**Background**

A university laboratory for medical robotics studies how small devices move through narrow vessels. It needs a tiny micro robot that crawls inside soft tubing and excised blood vessels with no tether. The laboratory will build the robots itself for bench trials, not for use in patients.

**Goals**

- Crawl nose first in soft-walled bores of 3 to 4 mm, at 1 mm/s or more in still blood, whatever its roll.
- With the drive off and the nose upstream, hold against 0.6 mN, the drag of a pulse in blood flowing at about 0.2 m/s.
- Stay put in an upright tube, either end up.
- Leave at least half of a 3 mm bore open to flow.
- Run for four hours in all before it is discarded.

**Constraints**

- It must work with the existing bench coil: 100 mm radius, 150 mm from the robot, giving an alternating field of 2 mT at the robot, 100 to 600 Hz, sine. The coil can be turned across or along the tube.
- Length in a 3 mm bore: 7 mm at most, to fit the loading chamber.
- Mass: 10 mg at most.
- Environment: blood or saline at up to 37 °C.
- Volume: 30 a year.
- Cost aim: 250 euros each for materials and bought work, including each robot's share of any tooling.
- The maker is a laboratory workshop with small milling and turning machines, printers, a fine laser cutter, a moulding press and microscope benches. It buys springs, magnets, wire, adhesives, coatings, electronics and outside machining from the usual medical and precision suppliers.

## Design

**What can move it**

I start with the drive, because the bore leaves little room. Half of a 3 mm bore is 3.5 mm². A motor 2 mm across takes 3.1 mm² of that before I add a cell, legs or any lean. So the coil has to supply the power, and the robot carries a magnet.

Could the coil simply pull it? At 150 mm its gradient is about 3 × 0.15 × 0.002 / (0.1² + 0.15²) = 0.03 T/m. A magnet of 0.5 mA m² then feels 0.014 mN, a fifth of the weight of a 7 mg robot. Pulling loses. The same magnet in the same field feels a couple of up to 0.5 mA m² × 2 mT = 1 µN m. Over a lever of about 2 mm that is 0.5 mN. So I shake the body and let slanted legs turn the shake into travel: they slide toward the nose and catch toward the tail.

**Legs that press, but not too hard**

Four rows of three legs stand at right angles round a slim body, so there are legs toward the wall at every roll. The roots lie 0.5 mm from the axis. At 35° a leg must be 1.5 / sin 35° = 2.6 mm long to touch a 4 mm bore at all. I make it 3.1 mm, which puts the free span at 4.6 mm.

Stiffness decides everything else. Too soft and the robot won't hold; too stiff and the shake can't slide it. I first think of cutting the legs in one piece with a steel foil plate. For the stiffness I want, such a leg in 0.03 mm foil would be about 0.013 mm wide, and our laser's edges scatter by more than that. Stiffness goes with the cube of that width. Drawn wire gets its section from a die instead: 0.025 ± 0.001 mm, or 17% in stiffness.

I choose superelastic nitinol, at about 60 GPa. With 3.0 mm free, 3EI/L³ gives 0.13 N/m. In a 4 mm bore a straight leg closes by 0.3 mm and presses with 0.04 mN, so the robot presses with about 0.46 mN. In a 3 mm bore it presses with about 1.6 mN. Sliding friction, taken as 0.3, is then about 0.5 mN, as much as the shake gives at its peak. Stainless wire of the same diameter would press three times as hard and stick.

Bending into the 3 mm bore strains the wire by 3 × 0.9 × 0.0125 / 3.0² = 0.4%. Nitinol is elastic to about 0.8%. The ends are cut square, and the outer rim is the tooth that catches in a soft wall.

**A body that holds twelve hairs at their angle**

A moulded or milled body with twelve slanted holes is the obvious form. But the roots would go in blind, and a mould shared among 30 robots a year eats the cost aim. I build the body from flat pieces instead: four leg plates standing crosswise, with a square bar in each corner between them. Every root socket is then open from the side and can be seen under the microscope.

The plates are 0.03 mm 301 spring foil, laser-cut. Each leg lies on a ramp that runs 0.1 mm past the plate's edge as a lug, in a socket 0.1 mm wide that takes the root and its epoxy. A half-round notch behind the lug keeps the epoxy off the free length; 0.1 mm of creep would add 10% to the stiffness. A side leg has 0.25 mm of seat, so π × 0.025 × 0.25 = 0.02 mm² of bond. At 2 MPa that holds 39 mN, far more than the grip of the whole robot.

The bars are 0.35 mm square. With 0.01 mm bond lines their outer faces lie 0.375 mm from the axis, level with the bottoms of the upper and side notches. Thicker bars would cover the sockets.

Two tabs on the lower plate pass between the side plates and into the upper one. They are 0.24 mm wide in 0.44 mm slots, because laser-cut edges scatter. They only guide; end stops in the assembly nest set the plates along the body.

**One magnet, magnetised askew**

Four magnet bars would take the robot past 15 mg. One is enough: an N52 block of 0.35 × 0.35 × 3.5 mm has 0.49 mA m². Magnetised along its length, it would rock only weakly in a field along the tube. I have it magnetised at 35°, which leaves 0.40 mA m² along the body and 0.28 across it. The operator can then use either coil position. A bevel on one end, parallel to the magnetisation, shows which way round it goes. It lies at the nose under the far plate, so that the body's lean adds to the skew. The block is bought with a black coat and parylene, since bare neodymium corrodes in blood.

The other three bars are black acrylic, laser-cut from 0.35 mm sheet. They are light and not magnetic. In steel they alone would weigh 11 mg.

**Keeping the square nose off the wall**

All the tips trail behind the body's middle, so it runs cocked, by an estimated 16 to 21°, and the nose would scrape. I use the lower row to prevent that. Its wires are longer, 3.7 mm outside the plate, which the 7 mm chamber allows, and are sprung toward the body while two drops of black epoxy cure round them. The front drop ties the first two into a smooth skid. The rear one fills the lower seams and holds the third. The tightest curl has a radius of 2.6 mm, which is 0.5% of strain. The skid costs reach: the first lower tip stands only 1.9 mm from the axis. With the 2.3 mm of the upper row opposite, the span there is still 4.2 mm.

**Building it**

1. The lower plate stands in a slotted nest, tabs up. The short bar and the magnet, still unmagnetised, are glued to its faces.
2. The side plates go on over the tabs, then the upper plate. The two long bars square them all.
3. Row by row, a grooved comb holds three wires on their ramps, at their angle and with the tips at a stop, while the epoxy cures.
4. The lower row is turned up and its drops are laid, rear first.
5. The magnet is magnetised last, along its bevel.

There are no cables, and nothing to service. A worn robot is replaced.

**Check against the brief**

- **Speed, 1 mm/s:** to be tested. With the field along or across the bore I expect 0.5 to 13 mm/s in still blood, by the roll at which it lies, in tubes of 3.175 and 4 mm. The low end misses the need. Where it is slow, the coil is turned, but it isn't shown that this brings 1 mm/s at every roll: both coil positions must be worked out roll by roll. The 3 mm bore is the tightest case and needs its own trial. Friction there equals the peak push, so the robot may stall, and the legs' stiffness or length must be settled against that before release.
- **Hold, 0.6 mN:** to be tested, with little margin. In the 4 mm bore plain friction of 0.8 gives 0.37 mN. The slanted legs tighten as they are pushed back, by 2.6 / (2.6 − 0.8 × 1.4) = 1.8, which makes about 0.65 mN. Wire from the soft end of its range would miss, and from the stiff end it may stall the robot at some rolls, so each lot's stiffness must be measured, and a lot refused if it is more than 7% soft or stiff enough to stall the robot.
- **Upright tube:** to be tested. Nose down in the 4 mm bore, friction holds about 0.12 mN against a weight of 0.07 mN, but soft wire cuts that margin.
- **Half the bore open:** met. Cocked at 21°, the body covers at most 3.95 × 1.06 × sin 21° + 0.75² × cos 21° = 2.0 mm² of a 3 mm bore's 7.1 mm², and the legs and drops add less than 1 mm².
- **Four hours:** to be tested. At 500 Hz that is 7.2 million cycles. I expect a strain swing of 0.2% each way, and the wire should last ten million at 0.4%.
- **Length, 7 mm:** met. The last lower root lies 2.1 mm from the nose, and with 3.7 mm of leg even laid flat that is 5.8 mm.
- **Mass, 10 mg:** met at about 7 mg: magnet 3.2, bars 1.7, plates 1.6, epoxy and wire 0.4.
- **Blood at 37 °C:** to be tested, the magnet's coating above all.
- **Cost:** not costed. The magnet, the wire and each robot's share of the nest and comb must be priced first. Stock foil, sheet and straight wire, one side plate used twice, and no mould or etching mask all serve it.

Some weak spots stay open. The robot stalls at a drag of about 0.1 mN, so it crawls only in still or slow fluid. On a hard, smooth wall the ends don't catch. Below 400 Hz I expect the body to ring on its legs and tire them, so at full field the generator stays at 400 Hz or more. The plates meet with gaps of only 0.01 mm, far less than the laser's scatter, so plates and bars must be measured and matched in sets. What the tips do to a vessel's lining is unknown; excised vessels must be examined after the first runs, and the tips changed if they cut.

design.py (build123d, millimetres) builds the pieces and their assembly, and ends with product, the parts list, where each made piece names the folder of its shop programs. Its other words: bodies: what moves as one, the first standing still; joins: how the copies of a body hold; joints: a tree, each at 0 in the pose drawn; rolls: how it runs on the floor; order: each copy with the way it comes from, and how far; show: about six seconds of the product at work; along: threaded on before the wire is fixed; in_place: wound, tied or threaded where it sits; yearly: how many are made in a year; spec: the ratings, loads, sizes and flows of such a product.

FILE: design.py
"""A crawler for vessels and soft tubing of 3 to 4 mm, shaken by a magnetic field from outside.

Four foil plates, each of which carries three legs of drawn wire, stand crosswise between four square bars, one of which is the magnet.
In the robot's own frame x runs from the nose to the tail, y to the near row of legs and z to the upper one.
In a row's frame x is the same, and y runs outward from the axis.
"""

import math
from collections import namedtuple
from functools import cache

from build123d import *


# Body
BODY_LENGTH = 3.95
BODY_SPAN = 1.0  # over the ribs, which are the edges of the plates
BAR = 0.35
SHORT_BAR_START, SHORT_BAR_LENGTH = 0.2, 3.65  # the lower bars stand back, so the nose is stepped
SLUG_LENGTH = 3.5  # the magnet is the far lower bar, and ends flush with the tail
SLUG_SKEW = 35  # it is magnetised at this angle to its length, so that a field along the body rocks it too
SLUG_BEVEL = 0.15  # on one end, parallel to the magnetisation; it clocks the slug
FOIL = 0.03  # stock spring foil
BOND = 0.01  # epoxy between a plate and a bar

# Legs
WIRE = 0.025  # stock superelastic nitinol, 0.001 inch; the drawing die gives a leg its section
LEG_PITCH = 0.9
LUG = 0.1  # a leg's root lies on a ramp, which runs on so far past the crest
SOCKET_WIDTH = 0.1  # the slot over the ramp, which takes the root and its epoxy
SOCKET_SPARE = 0.05  # past the wire's end, for the scatter of its cut length
SPUR_ROOT = 0.3  # from the axis; each rib runs out in a spur behind the tail
SPUR_RADIUS = 0.015

# Two tabs of the lower plate go through slots in the other three, and guide them into place
TABS = (0.9, 3.2)
TAB_WIDTH, TAB_HEIGHT = 0.24, 0.15
TAB_PLAY = 0.1  # at each side, for the scatter of laser-cut edges
TAB_LEAD_IN = 0.06
SLOT_DEPTH = 0.2
CORNER_RADIUS = 0.05  # of slots and reliefs, a little over the beam's

FACE = FOIL / 2 + BOND + BAR
CREST = BODY_SPAN / 2

# A bead keeps a leg curled toward the body by (degrees, from, to); the leg flexes about a pivot. All lengths count from the crest.
Leg = namedtuple("Leg", "curl pivot", defaults=(None, LUG))
# A plate: its front end and its inner edge; the first leg's root, the legs' angle, and their length outside and inside the crest;
# the round notch behind each lug, which stops the epoxy from creeping up the leg; and the point of the spur.
Plate = namedtuple("Plate", "nose heel first_root angle length seat notch spur legs")
SIDE = Plate(nose=0.2, heel=BOND / 2, first_root=0.35, angle=35, length=3.1, seat=0.15, notch=0.25, spur=(4.05, CREST), legs=3 * (Leg(),))
UPPER = SIDE._replace(nose=0, heel=FACE - BAR, first_root=0.15, spur=(4.3, 0.35))
# The lower legs are longer, and the beads draw them together toward their tips; past its bead each wire springs straight
LOWER = Plate(nose=0.2, heel=FACE - BAR, first_root=0.3, angle=34, length=3.7, seat=0.1, notch=0.1, spur=(4.4, CREST),
              legs=(Leg((14, 0.3, 1.0)), Leg((11, 0.5, 1.0), pivot=1.0), Leg((4, LUG, 0.3), pivot=0.3)))

# Two beads of cured epoxy on the lower rib, as oval sections; their thickness across the rib
# The rear one, from the bars outward: (from the axis, start, end, thickness, toward the near side)
REAR_BEAD = [(0.35, 1.15, 3.3, 0.7, 0), (0.45, 1.35, 3.05, 0.55, 0.05), (0.55, 1.5, 2.8, 0.4, 0.05), (0.65, 1.6, 2.4, 0.3, 0.05),
             (0.75, 1.65, 2.05, 0.2, 0), (0.85, 1.65, 1.85, 0.15, 0), (0.95, 1.7, 1.8, 0.05, 0)]
# The front one, from the nose back: (from the nose, inner edge, outer edge, thickness)
FRONT_BEAD = [(0.9, 0.7, 0.92, 0.06), (1.1, 0.45, 1.0, 0.2), (1.5, 0.65, 1.15, 0.25), (1.9, 0.95, 1.3, 0.2), (2.35, 1.39, 1.45, 0.06)]

# At work and at rest
LEAST_BORE = 3.0
STRIDE = 0.1
REST_PITCH = 17
REST_ROLL = 36
REST_HEADING = 135

ROWS = {"near": 0, "upper": 90, "far": 180, "lower": 270}  # degrees about the body's axis
PLATES = {"near": (SIDE, "Side leg plate-1"), "upper": (UPPER, "Upper leg plate-1"),
          "far": (SIDE, "Side leg plate-2"), "lower": (LOWER, "Lower leg plate-1")}
LEGS = {"near": ("Leg-1", "Leg-2", "Leg-3"), "upper": ("Leg-4", "Leg-5", "Leg-6"), "far": ("Leg-7", "Leg-8", "Leg-9"),
        "lower": ("Lower leg 1-1", "Lower leg 2-1", "Lower leg 3-1")}
BARS = {"Long bar-1": ("near", "upper"), "Long bar-2": ("upper", "far"), "Slug-1": ("far", "lower"), "Short bar-1": ("lower", "near")}


def row_place(row):
    return Rot(ROWS[row], 0, 0)


def root_place(plate, i):
    """Where a leg's rear edge leaves the crest; x runs along the leg."""
    return Pos(plate.first_root + i * LEG_PITCH, CREST) * Rot(0, 0, plate.angle)


def on_ramp(plate, i):
    """From a leg's own frame to its row's."""
    return root_place(plate, i) * Pos(0, WIRE / 2)


def leg_place(row, i):
    return row_place(row) * on_ramp(PLATES[row][0], i)


def leg_line(plate, leg):
    """The centre line of a leg, from its root end to the tip."""
    with BuildLine(mode=Mode.PRIVATE) as line:
        if leg.curl:
            curl, start, end = leg.curl
            root = Line((-plate.seat, 0), (start, 0))
            bow = JernArc(root @ 1, root % 1, (end - start) / math.radians(curl), -curl)
            PolarLine(bow @ 1, plate.length - end, -curl)
        else:
            Line((-plate.seat, 0), (plate.length, 0))
    return line.wire()


@cache
def leg_wire(plate, leg):
    """The tip is square, and its outer rim is the tooth: it trails nose first, and butts against a soft wall tail first."""
    with BuildPart() as wire:
        with BuildSketch(Plane.YZ.offset(-plate.seat)):
            Circle(WIRE / 2)
        sweep(path=leg_line(plate, leg))
    return wire.part


def make_leg():
    return leg_wire(SIDE, Leg())


def make_lower_leg_1():
    return leg_wire(LOWER, LOWER.legs[0])


def make_lower_leg_2():
    return leg_wire(LOWER, LOWER.legs[1])


def make_lower_leg_3():
    return leg_wire(LOWER, LOWER.legs[2])


def plate_sketch(plate):
    """A plate in its row's frame: the spine, with a lug, a notch and a socket for each leg; the first socket is open to the nose."""
    lug_run, lug_rise = LUG * math.cos(math.radians(plate.angle)), LUG * math.sin(math.radians(plate.angle))
    with BuildSketch(mode=Mode.PRIVATE) as outline:
        Polygon((plate.nose, plate.heel), (BODY_LENGTH, plate.heel), (BODY_LENGTH, SPUR_ROOT), plate.spur, (BODY_LENGTH, CREST),
                (plate.nose, CREST), align=None)
        fillet(outline.vertices().sort_by(Axis.X)[-1], SPUR_RADIUS)
        fillet(outline.vertices().sort_by_distance((BODY_LENGTH, SPUR_ROOT))[0], CORNER_RADIUS)
        for i in range(len(plate.legs)):
            with Locations(root_place(plate, i).position):
                Polygon((0, 0), (lug_run, 0), (lug_run, lug_rise), align=None)
                with Locations((lug_run + plate.notch / 2, 0)):
                    Circle(plate.notch / 2, mode=Mode.SUBTRACT)
            with Locations(root_place(plate, i) * Pos(0, SOCKET_WIDTH / 2)):
                SlotCenterToCenter(2 * (plate.seat + SOCKET_SPARE), SOCKET_WIDTH, mode=Mode.SUBTRACT)
        with Locations([(x, 0) for x in TABS]):
            if plate is LOWER:
                with Locations((0, plate.heel)):
                    Rectangle(TAB_WIDTH, plate.heel + TAB_HEIGHT, align=(Align.CENTER, Align.MAX))
                    with GridLocations(TAB_WIDTH + 2 * CORNER_RADIUS, 0, 2, 1):
                        Circle(CORNER_RADIUS, mode=Mode.SUBTRACT)
                chamfer(outline.vertices().group_by(Axis.Y)[0], TAB_LEAD_IN)
            else:
                RectangleRounded(TAB_WIDTH + 2 * TAB_PLAY, 2 * SLOT_DEPTH, CORNER_RADIUS, mode=Mode.SUBTRACT)
    return outline.sketch


@cache
def leg_plate(plate):
    with BuildPart() as foil:
        with BuildSketch():
            add(plate_sketch(plate))
        extrude(amount=FOIL)
    return foil.part


def make_side_leg_plate():
    return leg_plate(SIDE)


def make_upper_leg_plate():
    return leg_plate(UPPER)


def make_lower_leg_plate():
    return leg_plate(LOWER)


IN_ROW = Pos(0, 0, -FOIL / 2)  # from a plate's own frame to its row's


def plate_place(row):
    return row_place(row) * IN_ROW


def square_bar(length):
    with BuildPart() as bar:
        with BuildSketch():
            Rectangle(length, BAR, align=Align.MIN)
        extrude(amount=BAR)
    return bar.part


def make_long_bar():
    return square_bar(BODY_LENGTH)


def make_short_bar():
    return square_bar(SHORT_BAR_LENGTH)


def make_slug():
    """Its bevel lies at the nose, under the far plate: the magnetisation then rises toward the tail, and the body's lean adds to the skew."""
    with BuildPart() as slug:
        add(square_bar(SLUG_LENGTH))
        seat = slug.faces().sort_by(Axis.Z)[0]
        chamfer(seat.edges().sort_by(Axis.X)[0], SLUG_BEVEL, angle=SLUG_SKEW, reference=seat)
    return slug.part


def bar_place(row, start):
    """In the corner between a row's plate and the next one."""
    return row_place(row) * Pos(start, FACE - BAR, FACE - BAR)


def lower_row():
    """The plate and the legs round which the beads cure."""
    return [IN_ROW * make_lower_leg_plate(), *[on_ramp(LOWER, i) * leg_wire(LOWER, leg) for i, leg in enumerate(LOWER.legs)]]


def rear_drop():
    with BuildPart() as drop:
        for height, start, end, thickness, aside in REAR_BEAD:
            with BuildSketch(Plane.XZ.offset(-height)):
                with Locations(((start + end) / 2, aside)):
                    Ellipse(thickness / 2, (end - start) / 2, rotation=90)
        loft()
    return drop.part


def make_rear_bead():
    """The drop from which the lower seams fill; it stays as a fillet over both lower bars and the rib between them."""
    with BuildPart() as bead:
        add(rear_drop())
        split(bisect_by=Plane.XZ.offset(-FACE), keep=Keep.BOTTOM)
        add(lower_row(), mode=Mode.SUBTRACT)
    return bead.part


def front_drop():
    with BuildPart() as drop:
        for x, inner, outer, thickness in FRONT_BEAD:
            with BuildSketch(Plane.YZ.offset(x)):
                with Locations(((inner + outer) / 2, 0)):
                    Ellipse(thickness / 2, (outer - inner) / 2, rotation=90)
        loft()
    return drop.part


def make_front_bead():
    """A drop that hangs as a web between the first two lower legs, and ties them into a skid."""
    with BuildPart() as bead:
        add(front_drop())
        add(rear_drop(), mode=Mode.SUBTRACT)
        add(lower_row(), mode=Mode.SUBTRACT)
    return bead.part


TILT = Rot(0, 0, REST_HEADING) * Rot(0, -REST_PITCH, 0) * Rot(REST_ROLL, 0, 0)
REST = Pos(0, 0, -(TILT * row_place("lower") * front_drop()).bounding_box().min.Z) * TILT


def way(x, y, z, row="near"):
    return list((TILT * row_place(row) * Pos(Vector(x, y, z).normalized())).position)


def leg_joint(row, i):
    """The free length of a leg, which bends in the plane of its row until its tip is inside the least bore."""
    plate = PLATES[row][0]
    line = leg_line(plate, plate.legs[i])
    free = line.trim((plate.seat + plate.legs[i].pivot) / line.length, 1)
    root, tip = ((on_ramp(plate, i) * Pos(free @ end)).position for end in (0, 1))
    reach = (tip - root).length
    swing = math.asin((tip.Y - root.Y) / reach) - math.asin((LEAST_BORE / 2 - root.Y) / reach)
    hinge = REST * row_place(row) * Pos(root)
    return {
        "name": f"{row} leg {i + 1}",
        "type": "hinge",
        "on": "body",
        "moves": LEGS[row][i],
        "flexes": LEGS[row][i],
        "at": list(hinge.position),
        "axis": list(-hinge.z_axis.direction),
        "range": [0, math.ceil(math.degrees(swing))],
    }


JOINTS = {(row, i): leg_joint(row, i) for row, (plate, _) in PLATES.items() for i in range(len(plate.legs))}


def stance(share, **others):
    """All legs at a share of their range, and the rows that are named at another."""
    return {joint["name"]: round(joint["range"][1] * others.get(row, share), 1) for (row, _), joint in JOINTS.items()}


def crawl():
    """The legs close as in a vessel; each shake presses one row in while the opposite one slips on and catches."""
    shakes = [("upper", "lower"), ("lower", "upper")] * 3 + [("near", "far"), ("far", "near")] * 3
    steps = [{"move": stance(0.65), "seconds": 0.8}]
    for count, (pressed, eased) in enumerate(shakes, 1):
        steps.append({"move": {**stance(0.65, **{pressed: 1, eased: 0.3}), "roll": round(count * STRIDE, 1)}, "seconds": 0.37})
    return [*steps, {"move": stance(0), "seconds": 0.8}]


if __name__ == "__main__":
    assembly = Compound(children=[
        REST * plate_place("lower") * make_lower_leg_plate(),  # Lower leg plate-1
        *[REST * plate_place(row) * make_side_leg_plate() for row in ("near", "far")],  # Side leg plate
        REST * plate_place("upper") * make_upper_leg_plate(),  # Upper leg plate-1
        *[REST * bar_place(row, 0) * make_long_bar() for row in ("near", "upper")],  # Long bar
        REST * bar_place("lower", SHORT_BAR_START) * make_short_bar(),  # Short bar-1
        REST * bar_place("far", BODY_LENGTH - SLUG_LENGTH) * make_slug(),  # Slug-1
        *[REST * leg_place(row, i) * make_leg() for row in ("near", "upper", "far") for i in range(len(LEGS[row]))],  # Leg
        REST * leg_place("lower", 0) * make_lower_leg_1(),  # Lower leg 1-1
        REST * leg_place("lower", 1) * make_lower_leg_2(),  # Lower leg 2-1
        REST * leg_place("lower", 2) * make_lower_leg_3(),  # Lower leg 3-1
        REST * row_place("lower") * make_rear_bead(),  # Rear bead-1
        REST * row_place("lower") * make_front_bead(),  # Front bead-1
    ])

# Supply: the robot carries no motor, cell, board or cable. A coil 150 mm away gives 2 mT at about 500 Hz; a higher frequency slows it.
# At full field the generator stays at 400 Hz or more: below that the body rings on its legs, and tires them.
# Drive: the slug (0.49 mA m2: 0.40 along the body, 0.28 across) rocks it with up to 1 uN m in a cross field and 0.7 in one along the bore.
# The coil is turned if the robot is slow at the roll at which it lies.
# Legs: 0.13 N/m both ways, tips on a span of 4.6. Together they press with 1.4 mN in a 3.175 bore and 0.46 in a 4 mm one.
# They work at up to 0.5% of strain and swing by 0.2% each way, in wire that is elastic to about 0.8% and lasts at a swing of 0.4%.
# Wall: a vessel or soft tubing. Friction is taken as 0.3 nose first, and as 0.8 tail first, where a tip's corner catches.
# Speed in both bores, with the field across or along: 0.5 to 13 mm/s in still blood and 1.5 to 21 dry, by the roll at which it lies.
# It stalls against a drag of about 0.1 mN. With the field off it holds 1.5 mN tail first in the narrow bore and 0.7 or more in the wide one.
# All tips trail behind its middle, so it runs cocked by 16 to 21 degrees. The smooth skid then bears on the wall, and keeps the square nose off it.
FOIL_PIECE = {"material": "stainless spring steel 301", "finish": "stainless steel"}
WIRE_STOCK = f"drawn superelastic nitinol wire {WIRE} +-0.001, ASTM F2063, straight, etched, with square ends, cut to"
WIRE_PIECE = {"material": "nitinol", "finish": "stainless steel", "flexible": True}
BAR_PIECE = {"material": "acrylic", "finish": "black plastic"}
EPOXY = {"material": "resin", "finish": "black plastic"}
product = {
    "name": "Magnetic crawling micro robot",
    "yearly": 30,
    "pieces": {
        "Lower leg plate": {"folder": "lower_leg_plate", **FOIL_PIECE},
        "Side leg plate": {"folder": "side_leg_plate", **FOIL_PIECE},
        "Upper leg plate": {"folder": "upper_leg_plate", **FOIL_PIECE},
        "Long bar": {"folder": "long_bar", **BAR_PIECE},
        "Short bar": {"folder": "short_bar", **BAR_PIECE},
        "Slug": {"bought": f"NdFeB N52 block magnet {BAR} x {BAR} x {SLUG_LENGTH}, magnetised at {SLUG_SKEW} deg to its length, "
                           "along a clocking bevel on one end, black, parylene coated",
                 "material": "neodymium", "finish": "black paint", "grams": 0.0032},
        "Leg": {"bought": f"{WIRE_STOCK} {SIDE.seat + SIDE.length:.2f}", "grams": 0.00001, **WIRE_PIECE},
        # The lower legs are three like lengths of the same straight wire; each is drawn as its bead keeps it sprung
        **{f"Lower leg {i + 1}": {"bought": f"{WIRE_STOCK} {LOWER.seat + LOWER.length:.2f}", "grams": 0.000012, **WIRE_PIECE}
           for i in range(len(LOWER.legs))},
        # The beads are the adhesive itself: it is bought in a syringe, and takes its shape by wetting bars, rib and legs
        "Rear bead": {"bought": "black medical epoxy resin, thin, a drop of 0.16 microlitres cured in place", **EPOXY},
        "Front bead": {"bought": "black medical epoxy resin, thickened, a drop of 0.09 microlitres cured in place", **EPOXY},
    },
    "bodies": {"body": [], **{leg: [leg] for legs in LEGS.values() for leg in legs}},
    # The same thin epoxy on plasma-treated faces, cured at 60 C; its films in the seams are left as gaps
    "joins": [
        *[[bar, PLATES[row][1], "glue"] for bar, rows in BARS.items() for row in rows],
        ["Rear bead-1", "Lower leg plate-1", "glue"], ["Front bead-1", "Lower leg plate-1", "glue"],
        # A drop of it fills each socket, and closes over the root and both faces of the lug; it is left as a gap too
        *[[leg, PLATES[row][1], "glue"] for row, legs in LEGS.items() for leg in legs],
        *[[leg, bead, "glue"] for leg, bead in zip(LEGS["lower"], ("Front bead-1", "Front bead-1", "Rear bead-1"))],
    ],
    "joints": list(JOINTS.values()),
    "rolls": {"along": list(-Rot(0, 0, REST_HEADING).x_axis.direction), "wheels": []},
    # A slotted nest holds the lower plate upright, and has end stops for plates and bars. The side plates lie on the lower bars, the upper one
    # stands on them, and the long bars square them all. The slug goes in with its bevel up and toward the nose.
    # Row by row, a grooved comb on the nest holds the wires on their ramps, at their angle and with the tips at a stop, until they have cured.
    # The beads are laid with the lower row up, while the comb holds its wires sprung; the slug is magnetised last, along its bevel.
    "order": [
        {"put": ["Lower leg plate-1"]},
        {"put": ["Short bar-1"], "from": way(0, 1, 0), "travel": 2},
        {"put": ["Slug-1"], "from": way(0, -1, 0), "travel": 2},
        *[{"put": [PLATES[row][1]], "from": way(0, 0, 1), "travel": 2} for row in ("near", "far", "upper")],
        *[{"put": [bar], "from": way(0, 1, 1, BARS[bar][0]), "travel": 2} for bar in ("Long bar-1", "Long bar-2")],
        *[{"put": [leg], "from": way(0, 0, 1, row), "travel": 2} for row, legs in LEGS.items() for leg in legs],
        {"put": ["Rear bead-1"], "in_place": "poured"},
        {"put": ["Front bead-1"], "in_place": "poured"},
    ],
    "show": crawl(),
    "spec": {"grams": 0.0065},
}
